Growers of truss tomatoes, and the research stations that advise them, can't find enough pickers. They need a collaborative six-axis arm on a pedestal, with a ring cutter that frees a ripe truss at its stalk. An equipment maker will sell it from a catalogue. The buyers have no robot technicians, so their own fitters must be able to exchange a failed joint with hand tools.

The glasshouse is bright, warm and damp, and people work in the same row, so ISO 10218-1 applies. The controller, 48 V supply and stop button are in an existing cabinet. The chosen depth camera must look at the truss. It measures 42 × 42 × 23 mm and weighs 60 g, with two M3 threads 20 mm apart in its back and a USB-A plug 12 mm wide on its lead.

| Need | Target or limit |
|---|---|
| Volume | 1,000 a year |
| Payload, tool included | 5 kg, centred on the flange's axis up to 50 mm from its face |
| Reach, shoulder axis to flange axis | at least 800 mm |
| Stalks to reach | 600 to 1,100 mm above the floor, 600 mm from the pedestal's axis |
| Truss width | up to 100 mm |
| Stalks to cut | 2.5 to 5 mm, push up to 20 N |
| Main vine, 12 mm and over | stays uncut |
| Half turn from plant to crate | 2 s |
| Repeatability at the flange | ±0.1 mm |
| Sag at the flange if power fails at rest | 35 mm |
| Supply | 48 V, 200 W typical |
| Mass with pedestal | 50 kg |
| Protection | IP54 |
| Tool face | ISO 9409-1-50-4-M6 |
| Floor anchors | four M12 on a 250 mm square |
| Factory cost | under 7,000 dollars |

**Design reasoning**

**1. What the shoulder and wrist must hold**

The worst case is the arm stretched level with 5 kg centred 50 mm in front of the flange. The load then lies √(102.5² + 144²) = 177 mm from the first wrist axis and 961 mm from the shoulder.
- Shoulder: 5 × 9.81 × 0.961 = 47 N m from the payload. The arm's own weight adds about 74 N m, an estimate, which makes 121 N m.
- First wrist joint: 5 × 9.81 × 0.177 = 8.7 N m. With the last joint's weight it is about 11 N m.

**2. Two joint sizes, three of each**

The elbow needs less than half of the shoulder's torque, and a third joint size would save weight there. It would also add another housing die, cap mould, board and set of spares. The cost aim decides for one large module in base, shoulder and elbow, and one small module in the wrist. Each is then made 3,000 times a year.

**3. Arms that fold past each other**

A forked elbow would keep both arms in one plane, but they would meet when folded. Here the forearm lies 121.5 mm beside the upper arm, which leaves 121.5 − 42 − 36 = 43.5 mm between the tubes. The lengths of 408 and 376 mm plus 102.5 mm at the wrist give 886.5 mm of reach, so the arm is still bent at 800 mm and can move outward.

Bolted to the floor, the shoulder would stand at 122 mm and the highest stalks would be out of reach. A 600 mm pedestal lifts it to 722 mm.

**4. Gear and motor**

A planetary gear with 3 arcminutes of backlash would move the load by 0.8 mm at 961 mm. A hollow strain-wave unit avoids that backlash, and its crossed-roller bearing carries the arm.

| | Large | Small |
|---|---|---|
| Ratio | 121 | 101 |
| Motor speed | 25 × 121 = 3,025 rpm | 30 × 101 = 3,030 rpm |
| Rated torque at 70% efficiency | 1.6 × 121 × 0.7 = 135 N m | 0.2 × 101 × 0.7 = 14 N m |
| Peak, joint / gear | 200 / 217 N m | 35 / 36 N m |

The 19-bit output encoder resolves 0.012 mm at 961 mm.

**5. A brake that catches a spinning shaft**

Without current, a spring lifts a pin's collar into the path of a toothed star on the motor shaft. Six teeth would halve the sag. But at full speed in the large joint, a gap between three teeth passes the collar in about 5.5 ms, and between six in 2.2 ms. The rise grows with time squared, so the pin would rise only a sixth as far and be knocked back. The star has three teeth.

The star is clamped between bronze washers and slips before the gear is overloaded. In the large joint, 2 × 0.3 × 170 N × 14.2 mm = 1.45 N m, or 175 N m at the output without the gear's friction. That is above the 121 N m load. At 70% efficiency a moving arm pushes with 175 / 0.7 = 250 N m before the star slips, which is over the gear's repeated peak of 217 N m but under the 395 N m that it bears in an emergency stop. The friction of 0.3 has to be tested.

**6. Four wires through every joint**

Separate leads would need eighteen phase wires at the base, besides the encoders' leads. A drive board in each joint cuts this to two power and two CAN wires, in a tube with a 12 or 8 mm bore. Grommets at both ends make the wires twist between them and lie still at the terminals. The camera's 12 mm plug can't pass the 8 mm bore, so its lead runs outside under two ties.

**7. Joints that a fitter can exchange**

The upper arm is bolted to its two joints. At the other seven couplings, ten hexagon screws stand in a socket. The mating flange passes over their heads, twists by 11° and is tightened from the side with a spanner. With 4 kN in each M4 and a friction of 0.12, class 8.8 screws would hold 10 × 4,000 × 0.12 × 0.0485 = 233 N m against the 200 N m peak. For an arm beside people that margin is too thin, so the large joints have class 10.9 screws: at 5.5 kN they hold 10 × 5,500 × 0.12 × 0.0485 = 320 N m, which also covers the 250 N m of a caught shaft. The fitter needs a torque spanner to reach that force. A356 samples still have to show that the cast threads bear it, and the arm must not be released before they do. A sliding ring and a rubber band cover the gap; at the forearm's wrist end the band does it alone. Sealant on an unbroken land inside the screws is meant to keep water out, and must be renewed at each exchange.

**8. Links**

The upper arm is a 6061 tube, Ø84 with a 6 mm wall. Bending stresses it to 121,000 / 26,800 = 4.5 MPa, so strength doesn't set the wall. The wall takes M3 threads in its ends with about 1.4 mm left beside them. The forearm is 4.5 mm thick at its ends, which is too thin for such threads. It is bonded over 28 mm and backed by a snap ring and a dowel at each end.

**9. A cutter without a motor**

Powered shears would need a drive and its leads at the tool. Here the last wrist joint turns the ring, and the stalk slides into one of three raked slots under a fixed saw blade. The farthest slot lies about 145 mm from the flange's axis, where 14 N m gives 97 N against the 20 N needed. Each slot is 6 mm wide at its narrowest. The teeth lie 2 mm behind the hoop's inner face. A fingertip reaches them there, so they must be covered and lie deeper; a test finger must show how deep, and the hoop grows wider.

The hoop is open by about 130 mm. The camera leans 20 mm over it, which leaves 110 mm for a truss.

**Making**

- Housings: A356, gravity die cast and milled. At 3,000 of each size, milling from solid would waste most of the block. The die asks for 2° of draft and ribs of at least 2.6 mm.
- Elbow: A356, sand cast round a core that forms the curved passage.
- Caps and collars: PC-ABS, moulded. How it ages in the glasshouse's light has to be tested.
- Cutter adapter, body, ring and camera bracket: ASA for the daylight, moulded with walls of about 2.5 mm and cored from the flange's side, the front or below.
- Output flanges: 7075, turned and milled. Base, hubs, plates, carriers, arm tubes and tool end: 6061, turned, and milled where they aren't round. Wire tubes: stainless 304, turned and ground.
- Rotor shafts: 42CrMo4, turned, with hardened seal lands and ground seats.
- Blade: stainless 420, cut, hardened and ground.
- Pedestal: S235, welded, with the top ground and drilled afterwards.
- Bought: gears, motors, bearings, seals, encoders, solenoids, connectors and screws.

**Assembly and service**

1. Bond the stator into the housing, then fit the rotor, seal cover and end plate.
2. Press the wave generator on from the front while the shaft's bare rear end stands on an anvil.
3. Fit the brake, encoders and carrier from the rear, then flange and wire tube from the front, the output encoder's ring from the rear, and the board last.
4. Twist the joints together from the base upward. Bolt the upper arm between shoulder and elbow.
5. Connect the wires, close the caps and fit the cutter.

To exchange a joint, first switch off the supply and prop up the arm beyond it, which would otherwise drop as a coupling or brake is freed. Open the caps, and disconnect and draw out the four wires on either side of it. Wires that end in the base or the tool slip out as the joint comes off. Then free both of its couplings: pull back the band and ring, take out the position screw, loosen the ten screws and twist. At the upper arm the collars come off, and the ten screws come out. With a cap off, a rod pushed through the board frees that joint's brake.

**Check against the brief**

| Target | Verdict |
|---|---|
| Volume | dies and moulds are chosen for 1,000 arms a year; cycle times have to be worked out |
| Payload | met on estimated weights: 121 of 135 N m at the shoulder, 11 of 14 N m at the wrist; life of gears, their bearings and the twisting wires to be tested, as is the motors' heat in a warm glasshouse |
| Reach | met, 886.5 mm |
| Stalk height | met at both ends: with the ring level, the first wrist axis is about 370 to 650 mm from the shoulder, of 784 mm |
| Truss | met, 110 mm under the camera |
| Stalks | width met, 6 mm slots; clean cutting to be tested |
| Vine | to be tested: in a slot's mouth it stops less than 0.5 mm short of the teeth, a gap that the deeper teeth must widen |
| Half turn | to be tested: 1.2 s at full speed, plus starting and stopping |
| Repeatability | to be tested |
| Sag | to be tested: the play in three brakes gives 16 + 9 + 3 = 28 mm, and any clutch slip adds to it |
| Supply | 48 V met; 200 W to be tested |
| Mass | met, 42.5 kg estimated |
| IP54 | to be tested |
| Tool face, anchors | met: four M6 on a 50 mm circle, with a 31.5 mm recess and a 6 mm pin; four 14 mm holes on a 250 mm square |
| Camera | mounting met, two M3 screws 20 mm apart; it looks up at the truss as the ring comes from below, and that view is to be tested |
| ISO 10218-1 | not met while the teeth can be reached or the elbow has no stop; then to be tested, with the teeth in the risk assessment |
| Exchange of a joint | to be tried by a fitter with spanners and hexagon keys |
| Cost | not costed: the prices of all bought parts must be added up before release; served by two repeated joints, castings, mouldings and a blade without a motor |

Weak spots that stay open:
- The tool cuts a truss but doesn't catch it; a net has to be laced round the hoop.
- The outer camera lead can snag on plants; its loops must be held closer to the arm, as far as the joints' travel allows.

The gravest one: There are no hard stops. Folded past 160°, the wrist would meet the shoulder, and only the controller prevents it. A hand between them would be crushed, so the elbow needs a hard stop that leaves room for it however the wrist is turned; its place and strength have to be worked out.

The model that follows still lacks this stop, the covered teeth and the net, and must not be released without them.

design.py (build123d, millimetres) builds the pieces and their assembly, and ends with product, the parts list, where each made piece names the folder of its shop programs. Part 1 of 4:

FILE: design.py
"""Six-axis collaborative arm on a pedestal, with a ring cutter for tomato trusses."""

import functools
import math
from types import SimpleNamespace as Sizes

from build123d import *


# ---------------------------------------------------------------- axes
SHOULDER_HEIGHT = 122
UPPER_ARM = 408
FOREARM = 376
FOREARM_OFFSET = 121.5  # from the upper arm's plane back to the forearm's
FLANGE_REACH = 94
TRAVEL = 175
UPPER_ARM_RISE, FOREARM_RISE, WRIST_DIP, WRIST_ROLL, CUTTER_TURN = 25.3, 27.6, 9, -11, 5

# ---------------------------------------------------------------- threads and fits
PITCH = {2: 0.4, 2.5: 0.45, 3: 0.5, 4: 0.7, 5: 0.8, 6: 1, 8: 1.25}
TAP_DRILL = {2: 1.6, 2.5: 2.05, 3: 2.5, 4: 3.3, 5: 4.2, 6: 5, 8: 6.8}
CLEARANCE = {2: 2.4, 2.5: 2.9, 3: 3.4, 4: 4.5, 5: 5.5, 6: 6.6, 8: 9}
COUNTERBORE = {3: 6, 4: 8}
HEAD = {2: (3.8, 1.5), 2.5: (4.5, 2), 3: (5.5, 2.5), 4: (7, 3), 5: (8.5, 4), 6: (10, 5), 8: (13, 6)}  # ISO 4762: head, key
HEXAGON = {3: (5.5, 2), 4: (7, 2.8)}  # ISO 4017: across flats, height
CAPTIVE_WASHER = {3: (6, 0.5), 4: (8, 0.8)}  # ISO 10644, small series
SUNK_HEAD = 2.24  # ISO 10642 head, in diameters
DRILL_POINT = 140
TAP_LEAD = 1.6  # in pitches, past a screw's tip
PILOT_PLAY, COUPLING_PLAY, BOND_PLAY, RUNNING_PLAY, BEARING_GRIP, SEAL_SQUEEZE, SEAL_GRIP = 0.05, 0.14, 0.06, 0.06, 0.01, 0.35, 0.2
CENTRING_PLAY = 0.01  # H7/h6, for what keeps the wave generator on the gear's axis
FLAT_PLAY = 0.2  # across the flats that drive the wave generator, so that its round seat alone centres it
MOULD_DRAFT, CORE_DRAFT, LEAD_DRAFT = 1, 0.6, 3  # in degrees: usual, on long cores, and on lead-ins and shut-offs
MOULD_PLAY = 0.2
INSERT = {2: (3, 4), 2.5: (3.5, 4), 3: (4, 4), 4: (5, 8)}  # heat-set brass inserts: hole, length

# ---------------------------------------------------------------- joint modules
# A module's origin is where barrel and branch cross: the cap lies toward +Z, the branch toward +X.
LARGE = Sizes(
    name="Large", barrel=117, front=115, nose=112.4, band_bore=111, to_flange=73.5, to_branch=67, collar=11, rim=46, blend=2.5, crease=(-61, -33), nose_land=5.5, rim_bead=0,
    top=81, cap_wall=2.5, cap_edge=6, cap_circle=96, cap_angles=(45, 135, 225, 315), standoff=35,
    spigot=109, recess=6, circle=97, bolt=4, bolt_length=14, keyhole=8.8, gap=4.6,
    rib_rings=(16, 19, 38.5, 44.5, 52.5), pocket_depth=13, window=22, window_floor=46.5,
    ratio=121, gear=110, gear_circle=102, gear_screws=12, gear_screw=4, gear_screw_length=30, web=-29, brim=3.5, race=18.5,  # a size 25 hat-type strain-wave unit
    spline=85, spline_front=-63, spline_width=10, pitch_circle=64, spline_circle=77, spline_screws=16,
    gear_size=25, gear_torques=(140, 217, 395),  # N m: mean load, repeated peak, emergency stop
    bearing=(25, 37, 7), preload=180, preload_strip=0.6, preload_bore=28, shim_bore=30, web_seal=(25, 32, 4), nose_seal=(20, 26, 4), shaft_end=22, flats=20.6, shaft_bore=16.5, clutch=34, clutch_force=170, clutch_strip=0.4,
    clip=1.2, clip_groove=21, clip_land=1.8, clip_back=2.8, clip_lug=4.2,  # DIN 471 22 x 1.2
    stator=85, stator_bore=53, magnet_bore=36, stack=(-14, 5), coil=5, slots=18, seat=14, rear_bore=107,
    carrier_circle=96, skirt=87, notch=30, pin_radius=33, encoder=49, post_circle=76, post=18, board=104,
    tube_bearing=(15, 21, 4), tube_stock=16, tube_bore=12, hub=41, hub_circle=32, hub_screw=3,
    wire=3, wire_run=51.3, terminal=26, terminal_pitch=5.08, can_socket=15, phase_wire=2.6, phase_pitch=5.7, phase_socket=40, phase_pegs=[(34.4, 5.3)], brake_socket=(-20, -40),
    speed=150, rated=135, peak=200,
)
SMALL = Sizes(
    name="Small", barrel=77, front=75.4, nose=72.4, band_bore=70.8, to_flange=54, to_branch=48.5, collar=10, rim=36, blend=2, crease=(-42.5, -22), nose_land=0, rim_bead=0.4,
    top=62, cap_wall=2, cap_edge=2.5, cap_circle=62, cap_angles=(60, 180, 300), standoff=25,
    spigot=71, recess=5.5, circle=62, bolt=3, bolt_length=12, keyhole=6.8, gap=3.5,
    rib_rings=(11, 13.6, 24.4, 27, 34), pocket_depth=11, window=16, window_floor=30.5,
    ratio=101, gear=70, gear_circle=64, gear_screws=8, gear_screw=3, gear_screw_length=20, web=-23.5, brim=2.5, race=12.5,  # size 14 likewise
    spline=50, spline_front=-47, spline_width=6, pitch_circle=36, spline_circle=44, spline_screws=8,
    gear_size=14, gear_torques=(14, 36, 70),
    bearing=(17, 26, 5), preload=70, preload_strip=0.35, preload_bore=19, shim_bore=21, web_seal=(17, 23, 3), nose_seal=(13, 19, 3), shaft_end=15, flats=13.8, shaft_bore=11, clutch=25, clutch_force=50, clutch_strip=0.2,
    clip=1, clip_groove=14.3, clip_land=1.2, clip_back=2.2, clip_lug=3.6,  # DIN 471 15 x 1
    stator=54, stator_bore=32, magnet_bore=22, stack=(-12.5, 0.5), coil=3, slots=12, seat=7, rear_bore=71,
    carrier_circle=62, skirt=55, notch=18, pin_radius=22, encoder=29, post_circle=48, post=15, board=68,
    tube_bearing=(10, 15, 4), tube_stock=10.5, tube_bore=8, hub=32, hub_circle=25, hub_screw=2.5,
    wire=1.8, wire_run=34, terminal=17.8, terminal_pitch=3.5, can_socket=10.3, phase_wire=1.6, phase_pitch=3.96, phase_socket=24.5, phase_pegs=[], brake_socket=(-19, -21),
    speed=180, rated=14, peak=35,
)
RIM_SLANT, RIM_BEAD_WIDTH, LAND_STEP = 15, 3, 0.6
COUPLING_ANGLES = [30 * k for k in range(12) if k % 6]  # ten screws; the position screw takes a free place
TWIST = 11  # from a keyhole's opening to the end of its slot
LIP, LIP_GAP, BAND_WIDTH = 1, 0.2, 4.5
POSITION_SCREW, POSITION_LENGTH, POSITION_DEPTH, POSITION_NOTCH, NOTCH_DEPTH = 3, 6, 2.7, 5.6, 5.65  # its head is the key between flange and rim
POSITION_THREAD = POSITION_LENGTH + TAP_LEAD * PITCH[POSITION_SCREW]
RIB, DRAFT, CAST_STOCK = 2.6, 2, 1  # ribs as thick as a gravity die fills
HUB_ANGLES, HUB_THICK, HUB_BOSS, HUB_SCREW_LENGTH, FLANGE_RELIEF = (0, 90, 180, 270), 3, 5, 8, 1
COVER_THICK, COVER_RIM, COVER_ANGLES, COVER_SCREW, COVER_SCREW_LENGTH = 2, 9, (45, 135, 225, 315), 2.5, 6
# The preload spring holds the rotor against the seal cover through a shim on the rear bearing's outer ring. When the wave generator pulls harder
# (317 N in an emergency stop, 100 small), the shim meets a shoulder in the end plate after the float, and the motor's encoder keeps 0.5 of its gap.
PLATE, PLATE_SPIGOT, PLATE_LIP, WAVE_WASHER, WAVE_WASHER_FREE = 7, 2, 1.5, 2, 3.7
SHIM, ROTOR_FLOAT, STOP_SHOULDER = 0.5, 0.2, 0.8  # the shim is picked from 0.3 to 0.8 thick to give this float
CARRIER_HEIGHT, CARRIER_DECK, CARRIER_BOSS, CARRIER_SCREW_LENGTH = 25, 4, 2, 30  # above the end plate's seat
CARRIER_ANGLES, POST_ANGLES, DOWEL_ANGLE, READER_ANGLE = (30, 150, 210, 330), (90, 210, 330), 90, 150
DOWEL, DOWEL_LENGTH, DOWEL_HOLE, DOWEL_PLAY = 3, 14, 5, 0.1  # shut in between two blind holes; with play in the housing, where the spigot centres the plate
STAR_HEIGHT, STAR_THICK, STAR_POINTS, STAR_TOOTH = 10, 2, 3, (7, 3.5)  # the gaps give the pin time to rise at full speed; the teeth taper, and spring when they strike it
# The star runs dry between two keyed bronze washers. At a friction of 0.3 it slips at 1.45 N m (0.3 small): 175 N m (31) at the joint,
# half as much again as the loaded arm's weight asks, and under the gear's peak.
CLUTCH_WASHER, CLUTCH_SPRING, CLIP_PLAY = 1, 2.8, 0.1
PIN, PIN_COLLAR, PIN_COLLAR_HEIGHT, PIN_TAIL, PIN_ROOT, PIN_LIFT, PIN_SPARE = 6, 10, 2, 10, 0.4, 2.7, 0.4  # spare: under the collar with the solenoid closed
SPRING, SPRING_WIRE, SPRING_FITTED, SPRING_FREE, SPRING_POCKET = 7.8, 0.4, 4.5, 11, 8.4
# The coil is wound for 5 V and pulled in with the whole 12 V for 0.1 s: 2.2 N cold and 1.4 N at 90 C, against 0.7 N of spring, pin and plunger.
# Pulsed at 40% it holds with 2.1 N at 90 C against 1.1 N, and warms with 1 W.
SOLENOID_OHMS = 16  # at 20 C
SOLENOID, SOLENOID_HEIGHT, SOLENOID_EARS, SOLENOID_FOOT, SOLENOID_POLE, SOLENOID_CAP = 14, 13, 19, 1.2, 2.5, 0.5
PLUNGER_TIP, PLUNGER_CONE = 3, 45  # the cone, in degrees, gives the pull at the open end of the stroke
PLUNGER, PLUNGER_ROD, PLUNGER_REACH, RELEASE_HOLE = 5, 2, 1.7, 3.2  # reach: of the rod under the closed solenoid
PIN_FOOT = PLATE + PIN_SPARE  # above the end plate's seat, with the brake released
PIN_TOP = CARRIER_HEIGHT - PLUNGER_REACH - PIN_FOOT
ENCODER_HUB, ENCODER_DISC, OUTPUT_DISC, SET_SCREW = 7, 2, 2.5, 3
READER, READER_GAP, READER_SCREWS, LEAD_HOLE = (12, 18, 2.5), 0.7, 10, 8  # the hole passes the lead's JST SH plug of 7 x 2.8
# Two split grommets grip each joint's wires, one in the tube hub and one in the board: the wires twist between them, and lie still at plugs and terminals.
GROMMET_HEAD, GROMMET_SHANK, GROMMET_GRIP, GROMMET_BARB, GROMMET_BORE = 1, 4.5, 0.2, 0.4, 2  # bore: in power wires' diameters, a sixth under the bundle's; without the tie on its neck
BOARD_THICK, STANDOFF_STUD, STANDOFF_NOTCH, PEG_HOLE = 1.6, 6, 8, 1.8
CAP_LIP, CAP_BEAD, CAP_DRAFT, CAP_CROWN, CAP_RIDGE, CAP_NOTCH, CAP_GROOVES = 2, 1.9, 1, 1.5, 20, 7.5, (19, 5, 2.4, 0.7)  # grooves: count, pitch, width, depth
GASKET, GASKET_GAP = 2, 1.35  # foam, squeezed by a third

for j in (LARGE, SMALL):
    j.face = -j.to_flange - j.recess  # the output flange's face
    j.nose_end = -j.to_flange + LIP + j.gap
    j.shoulder = -j.to_flange + j.collar
    j.branch_floor = j.to_branch - j.recess
    j.lip = j.front - 0.4
    j.race_front = j.web - j.brim - j.race
    j.spline_back = j.spline_front + j.spline_width
    j.gear_angles = [360 * (k + 0.5) / j.gear_screws for k in range(j.gear_screws)]
    j.spline_angles = [360 * (k + 0.5) / j.spline_screws for k in range(j.spline_screws)]
    j.front_bearing = j.web + COVER_THICK
    j.shim = j.seat + PLATE - PLATE_LIP - WAVE_WASHER - SHIM
    j.rear_bearing = j.shim - j.bearing[2]
    j.washer_room = j.bearing[1] - 2 * STOP_SHOULDER
    j.cover = j.bearing[1] + 2 * COVER_RIM
    j.cover_circle = j.bearing[1] + COVER_RIM
    j.web_seal_back = j.front_bearing - 0.5
    j.nose_seal_back = j.spline_front - FLANGE_RELIEF - j.nose_seal[2]
    j.tube = j.tube_bearing[0]
    j.star = j.seat + STAR_HEIGHT
    j.motor_ring = j.star + STAR_THICK + CLUTCH_WASHER + CLUTCH_SPRING
    j.wave_hub = j.spline_front + 0.5 + j.clip_land + CLIP_PLAY + j.clip
    j.deck = j.seat + CARRIER_HEIGHT
    j.output_ring = j.deck + READER[2] + READER_GAP
    j.board_height = j.deck + j.post
    j.tube_end = j.output_ring + ENCODER_HUB
    j.tube_step = j.tube - 0.4
    j.cap_seat = j.deck + j.standoff
    j.reader_screws = j.encoder / 2 + 5.5
    j.motor_lead = (j.encoder / 2 + 2, -11.5)
    j.output_lead = (j.encoder / 2 + 7.5, 0)
    j.set_screw = (j.tube_step / 2 + SET_SCREW, 0, (OUTPUT_DISC + ENCODER_HUB) / 2)
    j.socket_reach = 0.37 * j.board
    j.branch_can = (j.terminal + 1.5, j.window / 2 + 2)

# ---------------------------------------------------------------- pedestal and base
PEDESTAL_HEIGHT, COLUMN, COLUMN_WALL = 600, 139.7, 4
TOP_PLATE, TOP_STOCK, TOP_HOLE = 168, 15, 60
TOP_THICK = TOP_STOCK - 0.4  # ground flat after welding
FOOT, FOOT_THICK, FOOT_CORNER, ANCHORS, ANCHOR_HOLE, FOOT_CHAMFER = 300, 12, 25, 250, 14, 0.5
COLUMN_LENGTH = PEDESTAL_HEIGHT - FOOT_THICK - TOP_THICK
BASE, BASE_FLANGE, BASE_CIRCLE, BASE_ROOM, BASE_FLOOR = 172, 14, 148, 76, 6  # the cable room is shut below, inside
BASE_HEIGHT = SHOULDER_HEIGHT - LARGE.to_flange
BASE_BOLT_ANGLES, BASE_PIN_ANGLES, BASE_PIN, BASE_PIN_DEPTH = (45, 135, 225, 315), (90, 270), 6, 8
BASE_WASHER = (16, 8.4, 1.6)  # ISO 7089 M8
BASE_BLOCK, BASE_BLOCK_TOP, BASE_BLOCK_REACH, INLET, INLET_THREAD, INLET_HEIGHT = 34, 41, 82, 20, 12, 27.5

# ---------------------------------------------------------------- arms
COLLAR_LENGTH, COLLAR_RIM, COLLAR_TIP, COLLAR_BULGE, COLLAR_HOLE, COLLAR_ANGLES = 32, 6, 90, 70, 5, (15, 75, 105, 165)  # angles: of the screws in one half
COLLAR_WALL, COLLAR_BOSS, COLLAR_RIB, COLLAR_PLAY, COLLAR_SEAM, COLLAR_SCREW, COLLAR_SCREW_LENGTH = 2.2, 7.8, 1.4, 0.5, 0.1, 2.5, 6
ARM_FLANGE_SEAT, ARM_FLANGE_FLOOR, ARM_FLANGE_BORE, ARM_FLANGE_SCREW_LENGTH, ARM_HUB, ARM_HUB_END = 8, 4, 66, 20, 88, 27  # under the collar
ARM_TUBE, ARM_WALL, ARM_THREAD, ARM_SCREW_SUNK, ARM_SCREW_ANGLES = 84, 6, 7, 4, (15, 75, 135, 195, 255, 315)
ARM_SCREW_CIRCLE = ARM_TUBE - ARM_WALL
ARM_DOWEL, ARM_DOWEL_LENGTH, ARM_DOWEL_ANGLE = 3, 10, 45  # one at each end sets J3 parallel to J2
ARM_TUBE_LENGTH = UPPER_ARM - 2 * (LARGE.to_branch + ARM_FLANGE_FLOOR)
FORE_TUBE, FORE_BORE, FORE_SOCKET, FORE_SPIGOT, FORE_PASSAGE = 72, 62, 63, 28, 52
FORE_DOWEL, FORE_DOWEL_LENGTH, FORE_DOWEL_CIRCLE = 2, 10, 67.5  # one at each end clocks the tube
# Each bond of the forearm is backed by a snap ring for a bore of 63: it sinks into the spigot's groove as the tube goes on, and springs out into the tube's.
FORE_RING, FORE_RING_WIDTH, FORE_RING_THICK, FORE_RING_GAP, FORE_GROOVE, FORE_GROOVE_PLACE = 64.2, 2.3, 1.5, 5, 1.6, 22  # place: from the tube's end
FORE_GROOVE_ROOT = FORE_SOCKET - 2 * FORE_RING_WIDTH - 0.2
ELBOW_RISE = FOREARM_OFFSET - LARGE.to_flange
ELBOW_REACH, ELBOW_END, ELBOW_RIM, ELBOW_WALL, ELBOW_FLANGE, ELBOW_THROAT = 70, 74.5, 7, 5, 20, 78
FITTING_SHOULDER, FITTING_NECK, FITTING_BORE = 12, 50, 42
FORE_START = ELBOW_REACH + BAND_WIDTH
FORE_TUBE_LENGTH = FOREARM - SMALL.to_branch - FITTING_SHOULDER - FORE_START

# ---------------------------------------------------------------- tool end; its origin is on the coupling plane
TOOL_END, TOOL_RING, TOOL_RING_BORE, TOOL_PILOT, TOOL_PILOT_DEPTH = 75, 10, 47, 69, 2
TOOL_SCREW_ANGLES = [15 + 30 * k for k in range(12)]
TOOL_FACE = SMALL.to_flange - FLANGE_REACH
ISO_BOSS, ISO_BOSS_HEIGHT, ISO_CIRCLE, ISO_RECESS, ISO_RECESS_DEPTH, ISO_PIN = 63, 6, 50, 31.5, 5, 6  # ISO 9409-1-50-4-M6
ISO_ANGLES, ISO_THREAD, ISO_PIN_DEPTH = (45, 135, 225, 315), 10, 7
TOOL_FLOOR, TOOL_RING_THREAD, TOOL_BOARD_THREAD = -31, 6.4, 5.2
TOOL_ROOM, TOOL_LEDGE, TOOL_WELL, TOOL_BOARD, TOOL_BOARD_CIRCLE, TOOL_BOARD_ANGLES = 54, -26.5, 38, 52, 44.5, (90, 210, 330)
PORT, PORT_SEAT, PORT_HEIGHT, PORT_FLAT, TOOL_SOCKETS = 8, 12, -20.5, 37, (10, -9, 18)  # sockets: power, CAN, port
POWER_PINS, POWER_PITCH, POWER_HEIGHT, POWER_PLUG, POWER_STROKE = 11, 3.96, 4, 20.5, 8  # a side-entry JST VH that opens toward -Y; plug: from the pins to its back

# ---------------------------------------------------------------- cutter; its origin is the flange's centre, the ring lies toward +X
WASHER = (12, 6.4, 1.6)  # ISO 7089 M6
SHELL, SHELL_RIB, SHELL_FILLET = 2.5, 1.8, 1.2  # the four mouldings are cored from the flange, the front or below
ADAPTER_THICK, NECK, NECK_RIB, NECK_RIB_SPAN, ADAPTER_PIN_ANGLE = 8, 33, 3.2, 41, -45
ADAPTER_ANGLES = [a + ADAPTER_PIN_ANGLE for a in ISO_ANGLES]
PILOT_HEIGHT, ADAPTER_BOSS, ADAPTER_PIN_DEPTH = 4, 12, 6.2
TENON, TENON_MIDDLE, TENON_CORNER, TENON_DEPTH, BODY_SCREWS, DRIVER_HOLE = (19, 22), -4.5, 6, 2.5, ((0, -6), (0, 6)), 7.5
BODY, BODY_CORNER, BODY_AXIS, BODY_TOP, BODY_BACK, BODY_SADDLE, BODY_END, BODY_HOLE, BARREL = 54, 10, -51.5, -21, -17, 7, 58, 18, 39
BODY_PORTS = ((35, 26, 4.5), (48, 70, 3.4))  # small holes in the barrel's near side: place, rise and diameter
BARREL_SCREWS, BARREL_SCREW_LENGTH = (16, 52), 8
BARREL_BORE, BODY_HOLE_DEPTH, BODY_RIBS, SHANK_START, SHANK_BORE, SHANK_FLATS, SHANK_FILLET = 34.4, 12, (0, 50, 130, 180, 270), 10, 29.4, 25.6, 1.5
TENON_FLOOR = BODY_TOP - TENON_DEPTH
RING, RING_WIDTH, RING_THICK, RING_CORNER, RING_CENTRE, RING_HEIGHT = 152, 11, 8, 3, 145, -60
RING_TOP, RING_UNDER, RING_PARTING = RING_HEIGHT + RING_THICK / 2, RING_HEIGHT - RING_THICK / 2, RING_HEIGHT - 2.5
ROOT_TOP, ROOT_UNDER, WALL_SPREAD, WALL_STEP = -25, -72, 42, 0.3
GUSSET, GUSSET_END, ROOT_PAD = 3, 90, 30  # the gusset carries the hoop past its slots
SLOT_ANGLES, SLOT_RAKE, STALK_SLOT, SLOT_REACH, SLOT_MOUTH = (103, 113, 123), 30, 6, 3, 9.5  # reach: from the blade's edge to the centre of the slot's end
BLADE_EDGE, BLADE_BACK, BLADE_THICK, BLADE_SPAN, BLADE_SCREW_ANGLES, BLADE_TEETH, BLADE_TOOTH, BLADE_BEVEL = 67, 73, 0.8, (92, 134), (95, 131), 24, 0.8, 20  # edge and back: radii
POST, POST_CORNER, POST_SHOULDER, POST_HEAD, POST_HOLE = (26, 50), 4, 15, 32, 5
POST_SCREW_SPAN, POST_SCREW_LENGTH = 39, 6  # they lie deep in two tubes
POST_MIDDLE = BODY_END + POST[0] / 2
POST_SCREWS = [(POST_MIDDLE, side * POST_SCREW_SPAN / 2) for side in (-1, 1)]
CAMERA, CAMERA_CORNER, CAMERA_TILT, CAMERA_SEAT, CAMERA_SCREWS = (42, 42, 23), 8, 42, (69, 23.5), 20
CAMERA_PLAY, CAMERA_WINDOW = 0.6, (6.6, 12)  # the windows pass the camera's screws
TIE_WIDTH, TIE_THICK, CAMERA_LEAD, CAN_WIRE, CAN_PITCH = 4.5, 1, 4.5, 1, 1.25
BLUE_TIE_PLACE, RED_TIE_PLACE = 248, 226

LOW = (Align.CENTER, Align.CENTER, Align.MIN)
HIGH = (Align.CENTER, Align.CENTER, Align.MAX)


# ================================================================ shared features
def polar(radius, angle):
    return radius * math.cos(math.radians(angle)), radius * math.sin(math.radians(angle))


def on_circle(diameter, angles, z=0):
    return [(*polar(diameter / 2, a), z) for a in angles]


def frame(origin, z, x):
    return Location(Plane(origin=origin, z_dir=z, x_dir=x))


def chamfered(profile):
    """The corners (r, z) of a profile; a third number breaks that corner by so much."""
    corners = []
    for before, (r, z, *size), after in zip(profile[-1:] + profile[:-1], profile, profile[1:] + profile[:1]):
        for other in (before, after) if size else ():
            share = size[0] / math.hypot(other[0] - r, other[1] - z)
            corners.append((r + (other[0] - r) * share, z + (other[1] - z) * share))
        corners += [] if size else [(r, z)]
    return corners


def section(profile):
    """The half section of a turned piece."""
    with BuildSketch(Plane.XZ) as sketch:
        with BuildLine():
            Polyline(*chamfered(profile), close=True)
        make_face()
    return sketch.sketch


def turned(profile):
    with BuildPart() as piece:
        revolve(section(profile), Axis.Z)
    return piece.part


def ring(outside, inside, start, end):
    return turned([(inside / 2, start), (outside / 2, start), (outside / 2, end), (inside / 2, end)])


def sector(inside, outside, start, end):
    """Part of a flat ring between two radii and two angles."""
    with BuildSketch() as sketch:
        with BuildLine():
            inner, outer = [CenterArc((0, 0), r, start, end - start) for r in (inside, outside)]
            Line(inner @ 0, outer @ 0)
            Line(inner @ 1, outer @ 1)
        make_face()
    return sketch.sketch


def lean(depth, angle=MOULD_DRAFT):
    """How far a drafted face moves over this depth."""
    return depth * math.tan(math.radians(angle))


def drafted(outline, start, end, angle=MOULD_DRAFT):
    """A flat outline, drawn from one height to another; it narrows on the way."""
    way, solids = (0, 0, end - start), []
    for face in (Pos(0, 0, start) * outline).faces():
        with BuildPart() as solid:
            extrude(face, amount=abs(end - start), dir=way)
            draft(solid.faces().sort_by(Axis.Z)[1:-1], Plane(origin=(0, 0, start), z_dir=way), angle)
        solids += solid.solids()
    return Part(solids)


def point_length(d):
    return d / 2 / math.tan(math.radians(DRILL_POINT / 2))


def drill_depth(size, depth):
    """How deep the tap drill's full diameter goes under a thread."""
    return depth + 1.6 * PITCH[size]


def tapped(size, depth):
    """A blind tapped hole that goes down from z = 0."""
    core, deep = TAP_DRILL[size], drill_depth(size, depth)
    return turned([(0, 0), (size / 2, 0), (size / 2, -depth), (core / 2, -depth), (core / 2, -deep), (0, -deep - point_length(core))])


def reamed(d, depth):
    """A blind dowel hole that goes down from z = 0."""
    core, deep = d - 0.2, depth + 0.6
    return turned([(0, 0), (d / 2, 0), (d / 2, -depth), (core / 2, -depth), (core / 2, -deep), (0, -deep - point_length(core))])


def counterbored(size, depth, length):
    return turned([(0, 0), (COUNTERBORE[size] / 2, 0), (COUNTERBORE[size] / 2, -depth), (CLEARANCE[size] / 2, -depth), (CLEARANCE[size] / 2, -length), (0, -length)])


def countersunk(size, length):
    head, hole = SUNK_HEAD * size / 2 + 0.1, CLEARANCE[size] / 2
    return turned([(0, 0), (head, 0), (hole, hole - head), (hole, -length), (0, -length)])


def from_below(points):
    return [Pos(*p) * Rot(180, 0, 0) for p in points]


def thread_depth(j):
    return j.bolt_length - CAPTIVE_WASHER[j.bolt][1] - LIP - j.recess + TAP_LEAD * PITCH[j.bolt]


def position_notch(square=False):
    """The notch in a rim for the position screw's head, seen from +X; the coupling plane is z = 0."""
    with BuildSketch(Plane.YZ) as sketch:
        with Locations((0, -NOTCH_DEPTH)):
            if square:
                Rectangle(POSITION_NOTCH, 2 * NOTCH_DEPTH, align=(Align.CENTER, Align.MIN))
            else:
                with Locations((0, 7)):
                    SlotOverall(14, POSITION_NOTCH, rotation=90)
    return sketch.sketch


def position_seat(j):
    """Where the position screw enters a spigot; the coupling plane is z = 0."""
    return frame(((j.spigot - COUPLING_PLAY) / 2, 0, -POSITION_DEPTH), (1, 0, 0), (0, 1, 0))


def socket_cuts(j, depth=None, square_notch=False):
    """What takes an output flange: recess, ten threads and the notch. The coupling plane is z = 0, the notch lies toward +X."""
    r = j.spigot / 2
    with BuildPart() as cuts:
        revolve(section([(0, 0), (r + 0.3, 0), (r, -0.3), (r, -j.recess), (0, -j.recess)]), Axis.Z)
        with Locations(*on_circle(j.circle, COUPLING_ANGLES, -j.recess)):
            add(tapped(j.bolt, depth or thread_depth(j)))
        extrude(Pos(r - 0.3, 0, 0) * position_notch(square_notch), amount=4.5)
    return cuts.part


def keyholes(j):
    with BuildSketch() as sketch:
        for a in COUPLING_ANGLES:
            SlotArc(Edge.make_circle(j.circle / 2, start_angle=a - TWIST, end_angle=a), CLEARANCE[j.bolt])
            with Locations(polar(j.circle / 2, a - TWIST)):
                Circle(j.keyhole / 2)
    return sketch.sketch


def double_d(diameter, flats):
    with BuildSketch() as sketch:
        Circle(diameter / 2)
        Rectangle(flats, diameter + 2, mode=Mode.INTERSECT)
    return sketch.sketch


def wire_notch(j):
    with BuildSketch() as sketch:
        with Locations((j.notch + 15, 0)):
            RectangleRounded(30, j.window, 3.5)
    return sketch.sketch


def rim_plane(j, lift=0):
    return Plane(origin=(0, 0, j.rim + lift), x_dir=(1, 0, math.tan(math.radians(RIM_SLANT))), z_dir=(-math.tan(math.radians(RIM_SLANT)), 0, 1))


def branch(j):
    """The coupling plane of a housing's branch."""
    return frame((j.to_branch, 0, 0), (1, 0, 0), (0, 0, 1))


# ================================================================ the joint module's own pieces
def rim_bead(j):
    """The bead round the slanted rim, which the cap's lip laps."""
    with BuildPart() as bead:
        Cylinder(j.barrel / 2 + j.rim_bead, 2 * j.top)
        split(bisect_by=rim_plane(j, -RIM_BEAD_WIDTH), keep=Keep.TOP)
    return bead.part


def housing_skin(j, stock=0):
    """The outside of a T-housing; with stock on nose and branch it is the casting's."""
    r, (low, high) = j.barrel / 2, j.crease
    with BuildPart() as skin:
        with Locations((0, 0, low - 1)):
            Cylinder(r, 2 * j.top, align=LOW)
        with BuildSketch(Plane.XZ):
            with BuildLine():
                ThreePointArc((-r - 0.2, low), (0, high), (r + 0.2, low))
                Polyline((r + 0.2, low), (r + 0.2, low - 5), (-r - 0.2, low - 5), (-r - 0.2, low))
            make_face()
        extrude(amount=r + 1, both=True, mode=Mode.SUBTRACT)
        with Locations((0, 0, j.nose_end - stock)):
            Cylinder(j.front / 2, -j.nose_end, align=LOW)
        with Locations(Rot(0, 90, 0)):
            Cylinder(j.front / 2, j.to_branch + stock, align=LOW)
        fillet([e for e in skin.edges() if e.geom_type == GeomType.BSPLINE and abs(math.hypot((e @ 0.5).Y, (e @ 0.5).Z) - j.front / 2) < 0.01], j.blend)
        if j.nose_land:  # a raised land behind the band, which runs out into the crease
            revolve(section([(0, j.shoulder), (j.front / 2 + LAND_STEP, j.shoulder), (j.front / 2 + LAND_STEP, j.shoulder + j.nose_land - 1), (j.front / 2 - 0.2, j.shoulder + j.nose_land + 0.4), (0, j.shoulder + j.nose_land + 0.4)]), Axis.Z)
        if j.rim_bead:
            add(rim_bead(j))
        split(bisect_by=rim_plane(j), keep=Keep.BOTTOM)
    return skin.part


def branch_pockets(j):
    """The cast pockets of the branch face: a hub, and two rings of them between ribs.
    The closed rib between the rings meets the flange all round between its counterbores and its keyholes, and shuts the wires' room."""
    hub, inner, middle, outer, edge = j.rib_rings
    face = Plane(origin=(j.branch_floor + CAST_STOCK, 0, 0), x_dir=(0, 0, 1), z_dir=(1, 0, 0))
    with BuildSketch(face) as rings:
        for inside, outside, width, angles in ((inner, middle, RIB, range(45, 316, 30)), (outer, edge, 2.3 * j.bolt, range(0, 360, 30))):
            with BuildSketch() as one:
                Circle(outside)
                Circle(inside, mode=Mode.SUBTRACT)
                for a in angles:
                    Rectangle(edge + 5, width, rotation=a, align=(Align.MIN, Align.CENTER), mode=Mode.SUBTRACT)
                fillet(one.vertices(), 1.5)
    with BuildPart() as pockets:
        extrude(rings.sketch, amount=-j.pocket_depth - CAST_STOCK, taper=DRAFT)
        Cylinder(j.barrel / 2 - 0.7, 2 * j.barrel, mode=Mode.SUBTRACT)
        depth = face.origin.X - j.window_floor - 1
        with Locations(face):
            Cone(hub - depth * math.tan(math.radians(DRAFT)), hub, depth, align=HIGH)
    return pockets.part


def housing_bores(j):
    """The machined inside of the barrel as corners (r, z), from the nose to the rear. The bearing's seat runs through the web, and is bored with the gear's."""
    gear, cover, seat, stator = j.gear / 2, j.cover / 2, j.bearing[1] / 2, j.stator / 2
    back = j.front_bearing + j.bearing[2]
    return [(gear + 0.3, j.nose_end), (gear, j.nose_end + 0.3), (gear, j.web), (cover, j.web), (cover, j.front_bearing), (seat, j.front_bearing), (seat, back - 0.3), (seat + 0.3, back),
            (stator - 1, back), (stator - 1, j.stack[0]), (stator, j.stack[0]), (stator, j.seat - 0.4), (stator + 0.4, j.seat), (j.rear_bore / 2, j.seat), (j.rear_bore / 2, j.top)]


def window_span(j):
    return -j.rib_rings[0] / 2, j.rib_rings[2] - 1


def gear_thread(j):
    return j.gear_screw_length - j.brim - j.race + TAP_LEAD * PITCH[j.gear_screw]


def carrier_thread(j):
    return CARRIER_SCREW_LENGTH - CARRIER_HEIGHT + j.gear_screw + 0.4 + TAP_LEAD * PITCH[j.gear_screw]


def housing(j):
    with BuildPart() as piece:
        add(housing_skin(j))
        add(branch_pockets(j), mode=Mode.SUBTRACT)
        revolve(section([(0, j.nose_end), *housing_bores(j), (0, j.top)]), Axis.Z, mode=Mode.SUBTRACT)
        nose = j.nose / 2
        revolve(section([(nose - 0.2, j.nose_end), (j.barrel, j.nose_end), (j.barrel, j.shoulder), (nose, j.shoulder), (nose, j.nose_end + 0.2)]), Axis.Z, mode=Mode.SUBTRACT)
        with Locations(*from_below(on_circle(j.gear_circle, j.gear_angles, j.web))):
            add(tapped(j.gear_screw, gear_thread(j)), mode=Mode.SUBTRACT)
        with Locations(*on_circle(j.cover_circle, COVER_ANGLES, j.front_bearing)):
            Cylinder(COVER_SCREW / 2, j.bearing[2], align=LOW, mode=Mode.SUBTRACT)
        with Locations(*on_circle(j.carrier_circle, CARRIER_ANGLES, j.seat)):
            add(tapped(j.gear_screw, carrier_thread(j)), mode=Mode.SUBTRACT)
        with Locations(*on_circle(j.carrier_circle, [DOWEL_ANGLE], j.seat)):
            add(reamed(DOWEL + DOWEL_PLAY, DOWEL_HOLE), mode=Mode.SUBTRACT)
        with Locations(branch(j)):
            add(socket_cuts(j), mode=Mode.SUBTRACT)
        start, end = window_span(j)
        with BuildSketch(Plane.YZ.offset(j.window_floor)):  # the wires' way from the hub to the rear
            with Locations((0, (start + end) / 2)):
                RectangleRounded(j.window, end - start, 4.5)
        extrude(amount=j.to_branch, mode=Mode.SUBTRACT)
    return piece.part


def cap_dome(j, wall=0):
    """The cap's crown and drafted side; with a wall, the room under them."""
    r, low = j.barrel / 2 - 0.8 - wall, j.rim - j.barrel / 4
    crown = CAP_CROWN if j is SMALL else 0
    top, foot = j.top - crown - wall, j.barrel / 2 - 0.8 - wall + (j.top - low) * math.tan(math.radians(CAP_DRAFT))
    with BuildPart() as dome:
        with BuildSketch(Plane.XZ) as side:
            Polygon((0, low), (foot, low), (r, top), (0, top), align=None)
            fillet(side.vertices().group_by(Axis.Y)[-1].sort_by(Axis.X)[-1], max(j.cap_edge - wall, SHELL_FILLET))
        revolve(axis=Axis.Z)
        if crown:  # the small cap has a raised middle, and falls away toward its two sides
            edge = j.barrel / 2 - 4.5 - wall
            revolve(section([(0, top), (edge, top), (edge - crown, top + crown), (0, top + crown)]), Axis.Z)
            with BuildSketch(Plane.YZ) as roof:
                flat, fall = 0.26 * j.barrel - wall / 8, 6
                Polygon((-2 * flat, low), (2 * flat, low), (2 * flat, top + crown - fall), (flat, top + crown + 0.2), (-flat, top + crown + 0.2), (-2 * flat, top + crown - fall), align=None)
                fillet(roof.vertices().group_by(Axis.Y)[-1], CAP_RIDGE - wall)
            extrude(amount=j.barrel, both=True, mode=Mode.INTERSECT)
            fillet(dome.edges().filter_by(GeomType.ELLIPSE).filter_by(lambda e: abs((e @ 0.5).Y) > r - 1), SHELL_FILLET if wall else j.cap_wall)
    return dome.part


def cap_notches(j, width):
    """Slots that run outward from the cap's screws."""
    with BuildSketch() as sketch:
        for a in j.cap_angles:
            with Locations(polar(j.cap_circle / 2 + 5, a)):
                SlotCenterToCenter(10, width, rotation=a)
    return sketch.sketch


def cap_room(j):
    """The hollow of a cap: round the board, over the housing's rim, and clear of the screw bosses."""
    with BuildPart() as step:
        Cylinder(j.barrel / 2 + j.rim_bead + 0.5, 2 * j.top)
        split(bisect_by=rim_plane(j, GASKET_GAP), keep=Keep.BOTTOM)
    with BuildPart() as room:
        add(cap_dome(j, j.cap_wall))
        if j is SMALL:
            extrude(Pos(0, 0, j.cap_seat) * cap_notches(j, CAP_NOTCH + 2 * j.cap_wall), amount=j.top - j.cap_seat, taper=-2, mode=Mode.SUBTRACT)
        else:
            with Locations(*on_circle(j.cap_circle, j.cap_angles, j.cap_seat)):
                Cone(5.4, 5.6, j.top - j.cap_seat, align=LOW, mode=Mode.SUBTRACT)
        add(step.part)
        split(bisect_by=rim_plane(j, -CAP_LIP), keep=Keep.TOP)
    return room.part


def cap(j):
    r, high = j.barrel / 2 + j.rim_bead + CAP_BEAD, j.rim + j.barrel / 2 * math.tan(math.radians(RIM_SLANT))
    with BuildPart() as bead:
        revolve(section([(0, 0), (r + high * math.tan(math.radians(CAP_DRAFT)), 0), (r - (j.top - high) * math.tan(math.radians(CAP_DRAFT)), j.top), (0, j.top)]), Axis.Z)
        split(bisect_by=rim_plane(j, GASKET_GAP + 2), keep=Keep.BOTTOM)
        fillet(bead.faces().filter_by(GeomType.PLANE).sort_by(Axis.Z)[-1].edges(), 1.5)
    with BuildPart() as piece:
        add(cap_dome(j))
        add(bead.part)
        split(bisect_by=rim_plane(j, -CAP_LIP), keep=Keep.TOP)
        add(cap_room(j), mode=Mode.SUBTRACT)
        seats = on_circle(j.cap_circle, j.cap_angles, j.cap_seat + j.cap_wall)
        with Locations(*seats):
            Cylinder(CLEARANCE[3] / 2, 2 * j.cap_wall + 1, mode=Mode.SUBTRACT)
        if j is SMALL:  # its screws lie in notches that are open to the rim
            extrude(Pos(0, 0, j.cap_seat + j.cap_wall) * cap_notches(j, CAP_NOTCH), amount=6, taper=-5, mode=Mode.SUBTRACT)
        else:
            with Locations(*seats):
                Cone(3.2, 3.4, 6, align=LOW, mode=Mode.SUBTRACT)
            count, pitch, width, depth = CAP_GROOVES
            with BuildSketch(Plane.XY.offset(j.top)):
                for k in range(count):
                    x = (k - count // 2) * pitch
                    reach = math.sqrt((j.barrel / 2 - j.cap_edge - 2) ** 2 - x * x)
                    screw = polar(j.cap_circle / 2, 45)[0]
                    reach = min(reach, screw - 5.5) if abs(abs(x) - screw) < 5.5 else reach
                    for start, end in [(-reach, reach)] if abs(x) > 2 * pitch - 1 else [(-reach, -33), (33, reach)]:
                        with Locations((x, (start + end) / 2)):
                            SlotOverall(end - start, width, rotation=90)
            extrude(amount=-depth, mode=Mode.SUBTRACT)
    return piece.part


def gasket_edges(j):
    """The half axes of the slanted rim's outer and inner edge."""
    return [(r / math.cos(math.radians(RIM_SLANT)), r) for r in (j.barrel / 2 + 0.1, j.rear_bore / 2)]


def cap_gasket(j):
    outer, inner = gasket_edges(j)
    with BuildPart() as piece:
        with BuildSketch():
            Ellipse(*outer)
            Ellipse(*inner, mode=Mode.SUBTRACT)
        extrude(amount=GASKET)
    return piece.part


def flange_profile(j):
    """The neck behind the keyholes leaves room for the spanner's jaws."""
    spigot, back, hub, boss = (j.spigot - COUPLING_PLAY) / 2, -j.to_flange + LIP, j.spline / 2 + 1.8, j.tube / 2 + 2.5
    seat, relief, neck, seal = j.spline_front, j.spline_front - FLANGE_RELIEF, j.spline / 2, j.nose_seal[1] / 2
    return [(j.hub / 2, j.face, 0.3), (spigot, j.face, 0.5), (spigot, -j.to_flange + LIP_GAP), (j.lip / 2, -j.to_flange + LIP_GAP), (j.lip / 2, back), (neck, back), (neck, j.nose_end), (hub, j.nose_end),
            (hub, seat + 2, 0.3), (j.spline / 2, seat + 2, 0.3), (j.spline / 2, seat), (j.pitch_circle / 2 + 0.5, seat), (j.pitch_circle / 2 + 0.5, relief),
            (seal, relief, 0.3), (seal, j.nose_seal_back), (boss, j.nose_seal_back), (boss, j.face + HUB_THICK, 0.3), (j.hub / 2, j.face + HUB_THICK)]


def hub_thread(j):
    return HUB_SCREW_LENGTH + 0.1 - HUB_THICK + TAP_LEAD * PITCH[j.hub_screw]


def output_flange(j):
    with BuildPart() as piece:
        revolve(section(flange_profile(j)), Axis.Z)
        extrude(Pos(0, 0, j.face) * keyholes(j), amount=j.recess + LIP, mode=Mode.SUBTRACT)
        with Locations(Pos(0, 0, -j.to_flange) * position_seat(j)):
            add(tapped(POSITION_SCREW, POSITION_THREAD), mode=Mode.SUBTRACT)
        with Locations(*from_below(on_circle(j.spline_circle, j.spline_angles, j.face))):
            add(counterbored(j.gear_screw, j.gear_screw + 0.4, 20), mode=Mode.SUBTRACT)
        with Locations(*from_below(on_circle(j.hub_circle, HUB_ANGLES, j.face + HUB_THICK))):
            add(tapped(j.hub_screw, hub_thread(j)), mode=Mode.SUBTRACT)
    return piece.part


def hub_profile(j):
    boss, seat = j.tube / 2 + 2.5 - PILOT_PLAY / 2, (j.tube + BOND_PLAY) / 2
    return [(j.tube_bore / 2, j.face, 0.3), (j.hub / 2 - 0.1, j.face, 0.3), (j.hub / 2 - 0.1, j.face + HUB_THICK, 0.3), (boss, j.face + HUB_THICK), (boss, j.face + HUB_THICK + HUB_BOSS, 0.4),
            (seat, j.face + HUB_THICK + HUB_BOSS, 0.3), (seat, j.face + 1.5), (j.tube_bore / 2, j.face + 1.5)]


def tube_hub(j):
    with BuildPart() as piece:
        revolve(section(hub_profile(j)), Axis.Z)
        with Locations(*from_below(on_circle(j.hub_circle, HUB_ANGLES, j.face))):
            add(countersunk(j.hub_screw, HUB_THICK), mode=Mode.SUBTRACT)
    return piece.part


def tube_seats(j):
    """Diameter, start and end of the ground lengths: for hub and bearing, and for the encoder's ring."""
    return [(j.tube, j.face + 1.5, j.output_ring), (j.tube_step - CENTRING_PLAY, j.output_ring, j.tube_end)]


def wire_tube_profile(j, stock=(0, 0)):
    """stock: what the two lengths keep for grinding."""
    (body, start, shoulder), (step, _, end) = [(diameter / 2 + more, low, high) for (diameter, low, high), more in zip(tube_seats(j), stock)]
    return [(j.tube_bore / 2, start), (body, start, 0.3 + stock[0]), (body, shoulder), (step, shoulder), (step, end, 0.3), (j.tube_bore / 2, end)]


def wire_tube(j):
    with BuildPart() as piece:
        revolve(section(wire_tube_profile(j)), Axis.Z)
    return piece.part


def clip_grooves(j):
    """Where the grooves for the front and the rear circlip begin and end."""
    rear, width = j.motor_ring + ENCODER_DISC, j.clip + CLIP_PLAY
    return (j.wave_hub - width, j.wave_hub), (rear - CLIP_PLAY, rear + j.clip)


def shaft_flats(j):
    """Where the flats for wave generator and clutch washers begin and end."""
    (front, _), (_, rear) = clip_grooves(j)
    return (front - j.clip_land, j.spline_back + 4), (j.star - CLUTCH_WASHER, rear + j.clip_land)


def ground_seats(j):
    """Diameter, start and end of the nose seal's land, the wave generator's seat, the web seal's land and both bearing seats. Both lands are induction hardened."""
    (bore, _, width), (front, wave) = j.bearing, shaft_flats(j)[0]
    return [(j.nose_seal[0], j.nose_seal_back + 0.5, front), (j.shaft_end + BEARING_GRIP, front, wave), (bore - RUNNING_PLAY, j.web_seal_back - j.web_seal[2] - 1, j.front_bearing - 1),
            (bore + BEARING_GRIP, j.front_bearing - 0.5, j.front_bearing + width), (bore + BEARING_GRIP, j.rear_bearing, j.rear_bearing + width + 1)]


def shaft_profile(j, stock=0):
    """stock: what the seats keep for grinding."""
    (tip, start, _), (nose, front, wave), (land, lead, lip), (seat, a, b), (_, c, e) = [(diameter / 2 + stock, low, high) for diameter, low, high in ground_seats(j)]
    (clutch, rear), end, root = shaft_flats(j)[1], (j.shaft_end - RUNNING_PLAY) / 2, j.clip_groove / 2
    free, shoulder, magnet = j.bearing[0] / 2 - 0.1, j.bearing[0] / 2 + 1.25, (j.magnet_bore - BOND_PLAY) / 2
    front_groove, rear_groove = [[(r, low), (root, low), (root, high), (r, high)] for r, (low, high) in zip((nose, end), clip_grooves(j))]
    return [(j.shaft_bore / 2, start), (tip, start, 0.4 + stock), (tip, front), (nose, front, 0.3 + stock), *front_groove, (nose, wave), (free, wave, 0.3), (free, lead - 1), (land, lead), (land, lip), (seat, a), (seat, b),
            (shoulder, b), (shoulder, j.stack[0] - 2), (magnet + 1, j.stack[0] - 2), (magnet + 1, j.stack[0]), (magnet, j.stack[0]), (magnet, j.stack[1], 0.4),
            (shoulder, j.stack[1]), (shoulder, c), (seat, c), (seat, e), (free, e + 0.5), (free, clutch), (end, clutch), *rear_groove, (end, rear, 0.3), (j.shaft_bore / 2, rear)]


def rotor_shaft(j):
    with BuildPart() as piece:
        revolve(section(shaft_profile(j)), Axis.Z)
        for start, end in shaft_flats(j):
            with Locations(*[(side * (j.flats / 2 + 2), 0, start) for side in (-1, 1)]):
                Box(4, j.shaft_end, end - start, align=LOW, mode=Mode.SUBTRACT)
    return piece.part


def cover_profile(j):
    """It holds the web's seal, and is the shoulder for the front bearing's outer ring."""
    edge, seal, floor = (j.cover - PILOT_PLAY) / 2, j.web_seal[1] / 2, j.web_seal_back - j.web_seal[2]
    return [(seal - 1, floor - 1), (seal + 2, floor - 1, 0.3), (seal + 2, j.web), (edge, j.web), (edge, j.front_bearing, 0.3), (seal, j.front_bearing, 0.3), (seal, floor), (seal - 1, floor)]


def seal_cover(j):
    with BuildPart() as piece:
        revolve(section(cover_profile(j)), Axis.Z)
        with Locations(*from_below(on_circle(j.cover_circle, COVER_ANGLES, j.web))):
            add(countersunk(COVER_SCREW, COVER_THICK), mode=Mode.SUBTRACT)
    return piece.part


def end_plate_profile(j):
    """Its origin is on the housing's seat."""
    edge, spigot, pilot, seat = j.rear_bore / 2 - 0.5, (j.stator - CENTRING_PLAY) / 2, (j.skirt - PILOT_PLAY) / 2, j.bearing[1] / 2
    mouth, stop, floor = j.rear_bearing - j.seat, j.shim + SHIM + ROTOR_FLOAT - j.seat, PLATE - PLATE_LIP
    return [(seat, mouth, 0.3), (seat + 3, mouth), (seat + 5, -PLATE_SPIGOT), (spigot, -PLATE_SPIGOT, 0.4), (spigot, 0), (edge, 0, 0.3), (edge, PLATE - 1.5, 0.3), (pilot, PLATE - 1.5), (pilot, PLATE, 0.4),
            (j.preload_bore / 2, PLATE), (j.preload_bore / 2, floor), (j.washer_room / 2, floor), (j.washer_room / 2, stop), (seat, stop)]


def end_plate(j):
    with BuildPart() as piece:
        revolve(section(end_plate_profile(j)), Axis.Z)
        extrude(wire_notch(j), amount=PLATE + 1, both=True, mode=Mode.SUBTRACT)
        with Locations(*on_circle(j.carrier_circle, CARRIER_ANGLES)):
            Hole(CLEARANCE[j.gear_screw] / 2)
        with Locations(*on_circle(j.carrier_circle, [DOWEL_ANGLE])):
            Hole(DOWEL / 2)
        with Locations((0, -j.pin_radius, PLATE)):
            CounterBoreHole(PIN / 2, SPRING_POCKET / 2, SPRING_FITTED - PIN_SPARE)
    return piece.part

def carrier_profile(j):
    """Its origin is on the housing's seat. The boss on its deck takes the wire tube's bearing."""
    edge, seat, relief, under = j.rear_bore / 2 - 0.5, (j.tube_bearing[1] - BEARING_GRIP) / 2, j.shaft_end / 2 + 1, CARRIER_HEIGHT - CARRIER_DECK
    top, floor = CARRIER_HEIGHT + CARRIER_BOSS, CARRIER_HEIGHT + CARRIER_BOSS - j.tube_bearing[2]
    return [(j.skirt / 2, PLATE - 1.5, 0.3), (edge, PLATE - 1.5, 0.3), (edge, CARRIER_HEIGHT, 0.4), (seat + 2, CARRIER_HEIGHT), (seat + 2, top, 0.3), (seat, top, 0.3),
            (seat, floor), (seat - 0.7, floor), (seat - 0.7, under + 1), (relief, under + 1), (relief, under), (j.skirt / 2, under)]


def turned_by(angle, x, y):
    return tuple(Vector(x, y).rotate(Axis.Z, angle))[:2]


def reader_holes(j):
    return [turned_by(READER_ANGLE, j.reader_screws, side * READER_SCREWS / 2) for side in (-1, 1)]


def edge_sockets(j):
    """Where the sockets of motor encoder, output encoder and brake lie under the board, and which way they open: none toward the high side of the rim."""
    (x, _), (_, y) = turned_by(READER_ANGLE, *j.motor_lead), turned_by(READER_ANGLE, *j.output_lead)
    return [((round(x), round(j.socket_reach)), 90), ((-round(j.socket_reach), round(y)), 180), (j.brake_socket, 270)]


def solenoid_holes(j):
    return [(side * SOLENOID_EARS / 2, -j.pin_radius) for side in (-1, 1)]


def carrier(j):
    with BuildPart() as piece:
        revolve(section(carrier_profile(j)), Axis.Z)
        extrude(wire_notch(j), amount=CARRIER_HEIGHT, mode=Mode.SUBTRACT)
        with Locations(*on_circle(j.carrier_circle, CARRIER_ANGLES, CARRIER_HEIGHT)):
            add(counterbored(j.gear_screw, j.gear_screw + 0.4, CARRIER_HEIGHT), mode=Mode.SUBTRACT)
        with Locations(*on_circle(j.cap_circle, j.cap_angles, CARRIER_HEIGHT)):
            add(tapped(3, STANDOFF_STUD + 1), mode=Mode.SUBTRACT)
        with Locations(*from_below(on_circle(j.carrier_circle, [DOWEL_ANGLE], PLATE - 1.5))):
            add(reamed(DOWEL, DOWEL_HOLE), mode=Mode.SUBTRACT)
        for d, places in ((3, on_circle(j.post_circle, POST_ANGLES)), (PIN, [(0, -j.pin_radius)]), (2.5, solenoid_holes(j)),
                          (CLEARANCE[2], reader_holes(j)), (LEAD_HOLE, [turned_by(READER_ANGLE, *j.motor_lead)])):
            with Locations(*places):
                Cylinder(d / 2, CARRIER_HEIGHT, align=LOW, mode=Mode.SUBTRACT)
    return piece.part


def brake_star(j):
    tip, root, (wide, narrow) = j.pin_radius - PIN / 2 - 0.5, j.clutch / 2 + 0.5, STAR_TOOTH
    with BuildPart() as piece:
        with BuildSketch() as outline:
            Circle(root)
            with PolarLocations(0, STAR_POINTS):
                Polygon((root - 1, -wide / 2), (tip + 0.5, -narrow / 2), (tip + 0.5, narrow / 2), (root - 1, wide / 2), align=None)
            fillet([v for v in outline.vertices() if abs(math.hypot(v.X, v.Y) - root) < 0.01 and abs(v.Y) > 0.01], 2)
            Circle(tip, mode=Mode.INTERSECT)
            Circle(j.shaft_end / 2 + 0.1, mode=Mode.SUBTRACT)
        extrude(amount=STAR_THICK)
    return piece.part


def clutch_washer(j):
    with BuildPart() as piece:
        with BuildSketch():
            Circle(j.clutch / 2)
            add(double_d(j.shaft_end + 0.2, j.flats + 0.2), mode=Mode.SUBTRACT)
        extrude(amount=CLUTCH_WASHER)
    return piece.part


def pin_profile(stock=0):
    """Its origin is under the collar; stock is what stem and tail keep for grinding."""
    stem, top, lead, root = (PIN - RUNNING_PLAY) / 2 + stock, PIN_TOP, 0.3 + stock, PIN_ROOT - stock
    return [(0, -PIN_TAIL), (stem, -PIN_TAIL, lead), (stem, 0, root), (PIN_COLLAR / 2, 0), (PIN_COLLAR / 2, PIN_COLLAR_HEIGHT, 0.4), (stem, PIN_COLLAR_HEIGHT, root), (stem, top, lead), (0, top)]


def make_brake_pin():
    with BuildPart() as piece:
        revolve(section(pin_profile()), Axis.Z)
    return piece.part


def make_brake_spring():
    with BuildPart() as piece:
        Cylinder(SPRING / 2, SPRING_FITTED, align=LOW)
        Hole(SPRING / 2 - SPRING_WIRE)
    return piece.part


def drive_board(j):
    with BuildPart() as piece:
        with BuildSketch():
            Circle(j.board / 2)
            Circle(j.tube_bore / 2, mode=Mode.SUBTRACT)
            add(cap_notches(j, STANDOFF_NOTCH), mode=Mode.SUBTRACT)
            with Locations((j.window_floor + 9.5, 0)):
                RectangleRounded(20, j.window, 2, mode=Mode.SUBTRACT)
            with Locations(*on_circle(j.post_circle, POST_ANGLES)):
                Circle(1.6, mode=Mode.SUBTRACT)
            with Locations((0, -j.pin_radius)):  # without power, a rod pushed through here releases the brake
                Circle(RELEASE_HOLE / 2, mode=Mode.SUBTRACT)
            for peg in j.phase_pegs:  # it keys the motor's socket
                with Locations(peg):
                    Circle(PEG_HOLE / 2, mode=Mode.SUBTRACT)
        extrude(amount=BOARD_THICK)
    return piece.part


def sliding_ring_width(j):
    return j.collar - BAND_WIDTH - LIP - 0.2


def sliding_ring(j):
    with BuildPart() as piece:
        Cylinder(j.front / 2, sliding_ring_width(j), align=LOW)
        Hole(j.nose / 2 + 0.1)
    return piece.part


def band(j):
    with BuildPart() as piece:
        Cylinder(j.front / 2, BAND_WIDTH, align=LOW)
        Hole(j.band_bore / 2)
    return piece.part


def make_large_housing(): return housing(LARGE)
def make_small_housing(): return housing(SMALL)
def make_large_cap(): return cap(LARGE)
def make_small_cap(): return cap(SMALL)
def make_large_output_flange(): return output_flange(LARGE)
def make_small_output_flange(): return output_flange(SMALL)
def make_large_tube_hub(): return tube_hub(LARGE)
def make_small_tube_hub(): return tube_hub(SMALL)
def make_large_wire_tube(): return wire_tube(LARGE)
def make_small_wire_tube(): return wire_tube(SMALL)
def make_large_rotor_shaft(): return rotor_shaft(LARGE)
def make_small_rotor_shaft(): return rotor_shaft(SMALL)
def make_large_seal_cover(): return seal_cover(LARGE)
def make_small_seal_cover(): return seal_cover(SMALL)
def make_large_end_plate(): return end_plate(LARGE)
def make_small_end_plate(): return end_plate(SMALL)
def make_large_carrier(): return carrier(LARGE)
def make_small_carrier(): return carrier(SMALL)
def make_large_brake_star(): return brake_star(LARGE)
def make_small_brake_star(): return brake_star(SMALL)
def make_large_clutch_washer(): return clutch_washer(LARGE)
def make_small_clutch_washer(): return clutch_washer(SMALL)
def make_large_cap_gasket(): return cap_gasket(LARGE)
def make_small_cap_gasket(): return cap_gasket(SMALL)
def make_large_drive_board(): return drive_board(LARGE)
def make_small_drive_board(): return drive_board(SMALL)
def make_large_sliding_ring(): return sliding_ring(LARGE)
def make_small_sliding_ring(): return sliding_ring(SMALL)
def make_large_band(): return band(LARGE)
def make_small_band(): return band(SMALL)


# ================================================================ pedestal and base
def foot_blank():
    with BuildSketch() as sketch:
        RectangleRounded(FOOT, FOOT, FOOT_CORNER)
        Circle(TOP_HOLE / 2, mode=Mode.SUBTRACT)
    return sketch.sketch


def make_pedestal_foot():
    with BuildPart() as piece:
        extrude(foot_blank(), amount=FOOT_THICK)
        chamfer(piece.faces().sort_by(Axis.Z)[-1].outer_wire().edges(), FOOT_CHAMFER)
        with Locations((0, 0, FOOT_THICK)):
            with GridLocations(ANCHORS, ANCHORS, 2, 2):
                CounterSinkHole(ANCHOR_HOLE / 2, ANCHOR_HOLE / 2 + FOOT_CHAMFER, counter_sink_angle=90)
    return piece.part


def make_pedestal_column():
    with BuildPart() as piece:
        Cylinder(COLUMN / 2, COLUMN_LENGTH, align=LOW)
        Hole(COLUMN / 2 - COLUMN_WALL)
    return piece.part


def make_pedestal_top():
    with BuildPart() as piece:
        Cylinder(TOP_PLATE / 2, TOP_THICK, align=LOW)
        Hole(TOP_HOLE / 2)
        with Locations(*on_circle(BASE_CIRCLE, BASE_BOLT_ANGLES)):
            Hole(8 / 2)
        with Locations(*on_circle(BASE_CIRCLE, BASE_PIN_ANGLES, TOP_THICK)):
            add(reamed(BASE_PIN, BASE_PIN_DEPTH), mode=Mode.SUBTRACT)
    return piece.part


def base_profile():
    """The base as turned, before its barrel and inlet block are milled out."""
    r, floor = LARGE.spigot / 2, BASE_HEIGHT - LARGE.recess
    return [(0, 0), (BASE / 2, 0, 1), (BASE / 2, BASE_BLOCK_TOP), (LARGE.front / 2, BASE_BLOCK_TOP), (LARGE.front / 2, BASE_HEIGHT, 0.3), (r, BASE_HEIGHT, 0.3), (r, floor),
            (BASE_ROOM / 2, floor, 0.5), (BASE_ROOM / 2, BASE_FLOOR), (0, BASE_FLOOR)]


def base_outline():
    """Barrel and inlet block, seen from above."""
    with BuildSketch() as sketch:
        Circle(LARGE.front / 2)
        Rectangle(BASE_BLOCK_REACH, BASE_BLOCK, align=(Align.MIN, Align.CENTER))
        fillet([v for v in sketch.vertices() if 0 < v.X < LARGE.front / 2], 9)
        fillet(sketch.vertices().group_by(Axis.X)[-1], 2)
    return sketch.sketch


def make_base():
    with BuildPart() as piece:
        revolve(section(base_profile()), Axis.Z)
        with BuildSketch(Plane.XY.offset(BASE_FLANGE)):
            Circle(BASE)
            add(base_outline(), mode=Mode.SUBTRACT)
        extrude(amount=BASE_HEIGHT, mode=Mode.SUBTRACT)
        with Locations((BASE_BLOCK_REACH, 0, 0)):  # the flange ends flush with the block, so that a socket spanner turns the inlet
            Box(BASE / 2, BASE, BASE_FLANGE, align=(Align.MIN, Align.CENTER, Align.MIN), mode=Mode.SUBTRACT)
        with Locations((0, 0, BASE_HEIGHT)):
            add(socket_cuts(LARGE), mode=Mode.SUBTRACT)
        for d, angles in ((CLEARANCE[8], BASE_BOLT_ANGLES), (BASE_PIN, BASE_PIN_ANGLES)):
            with Locations(*on_circle(BASE_CIRCLE, angles)):
                Hole(d / 2)
        with Locations(frame((BASE_BLOCK_REACH, 0, INLET_HEIGHT), (1, 0, 0), (0, 1, 0))):  # M20 x 1 for the inlet
            Cylinder(INLET / 2, INLET_THREAD, align=HIGH, mode=Mode.SUBTRACT)
            Cylinder(INLET / 2 - 0.5, BASE_BLOCK_REACH - 20, align=HIGH, mode=Mode.SUBTRACT)
    return piece.part
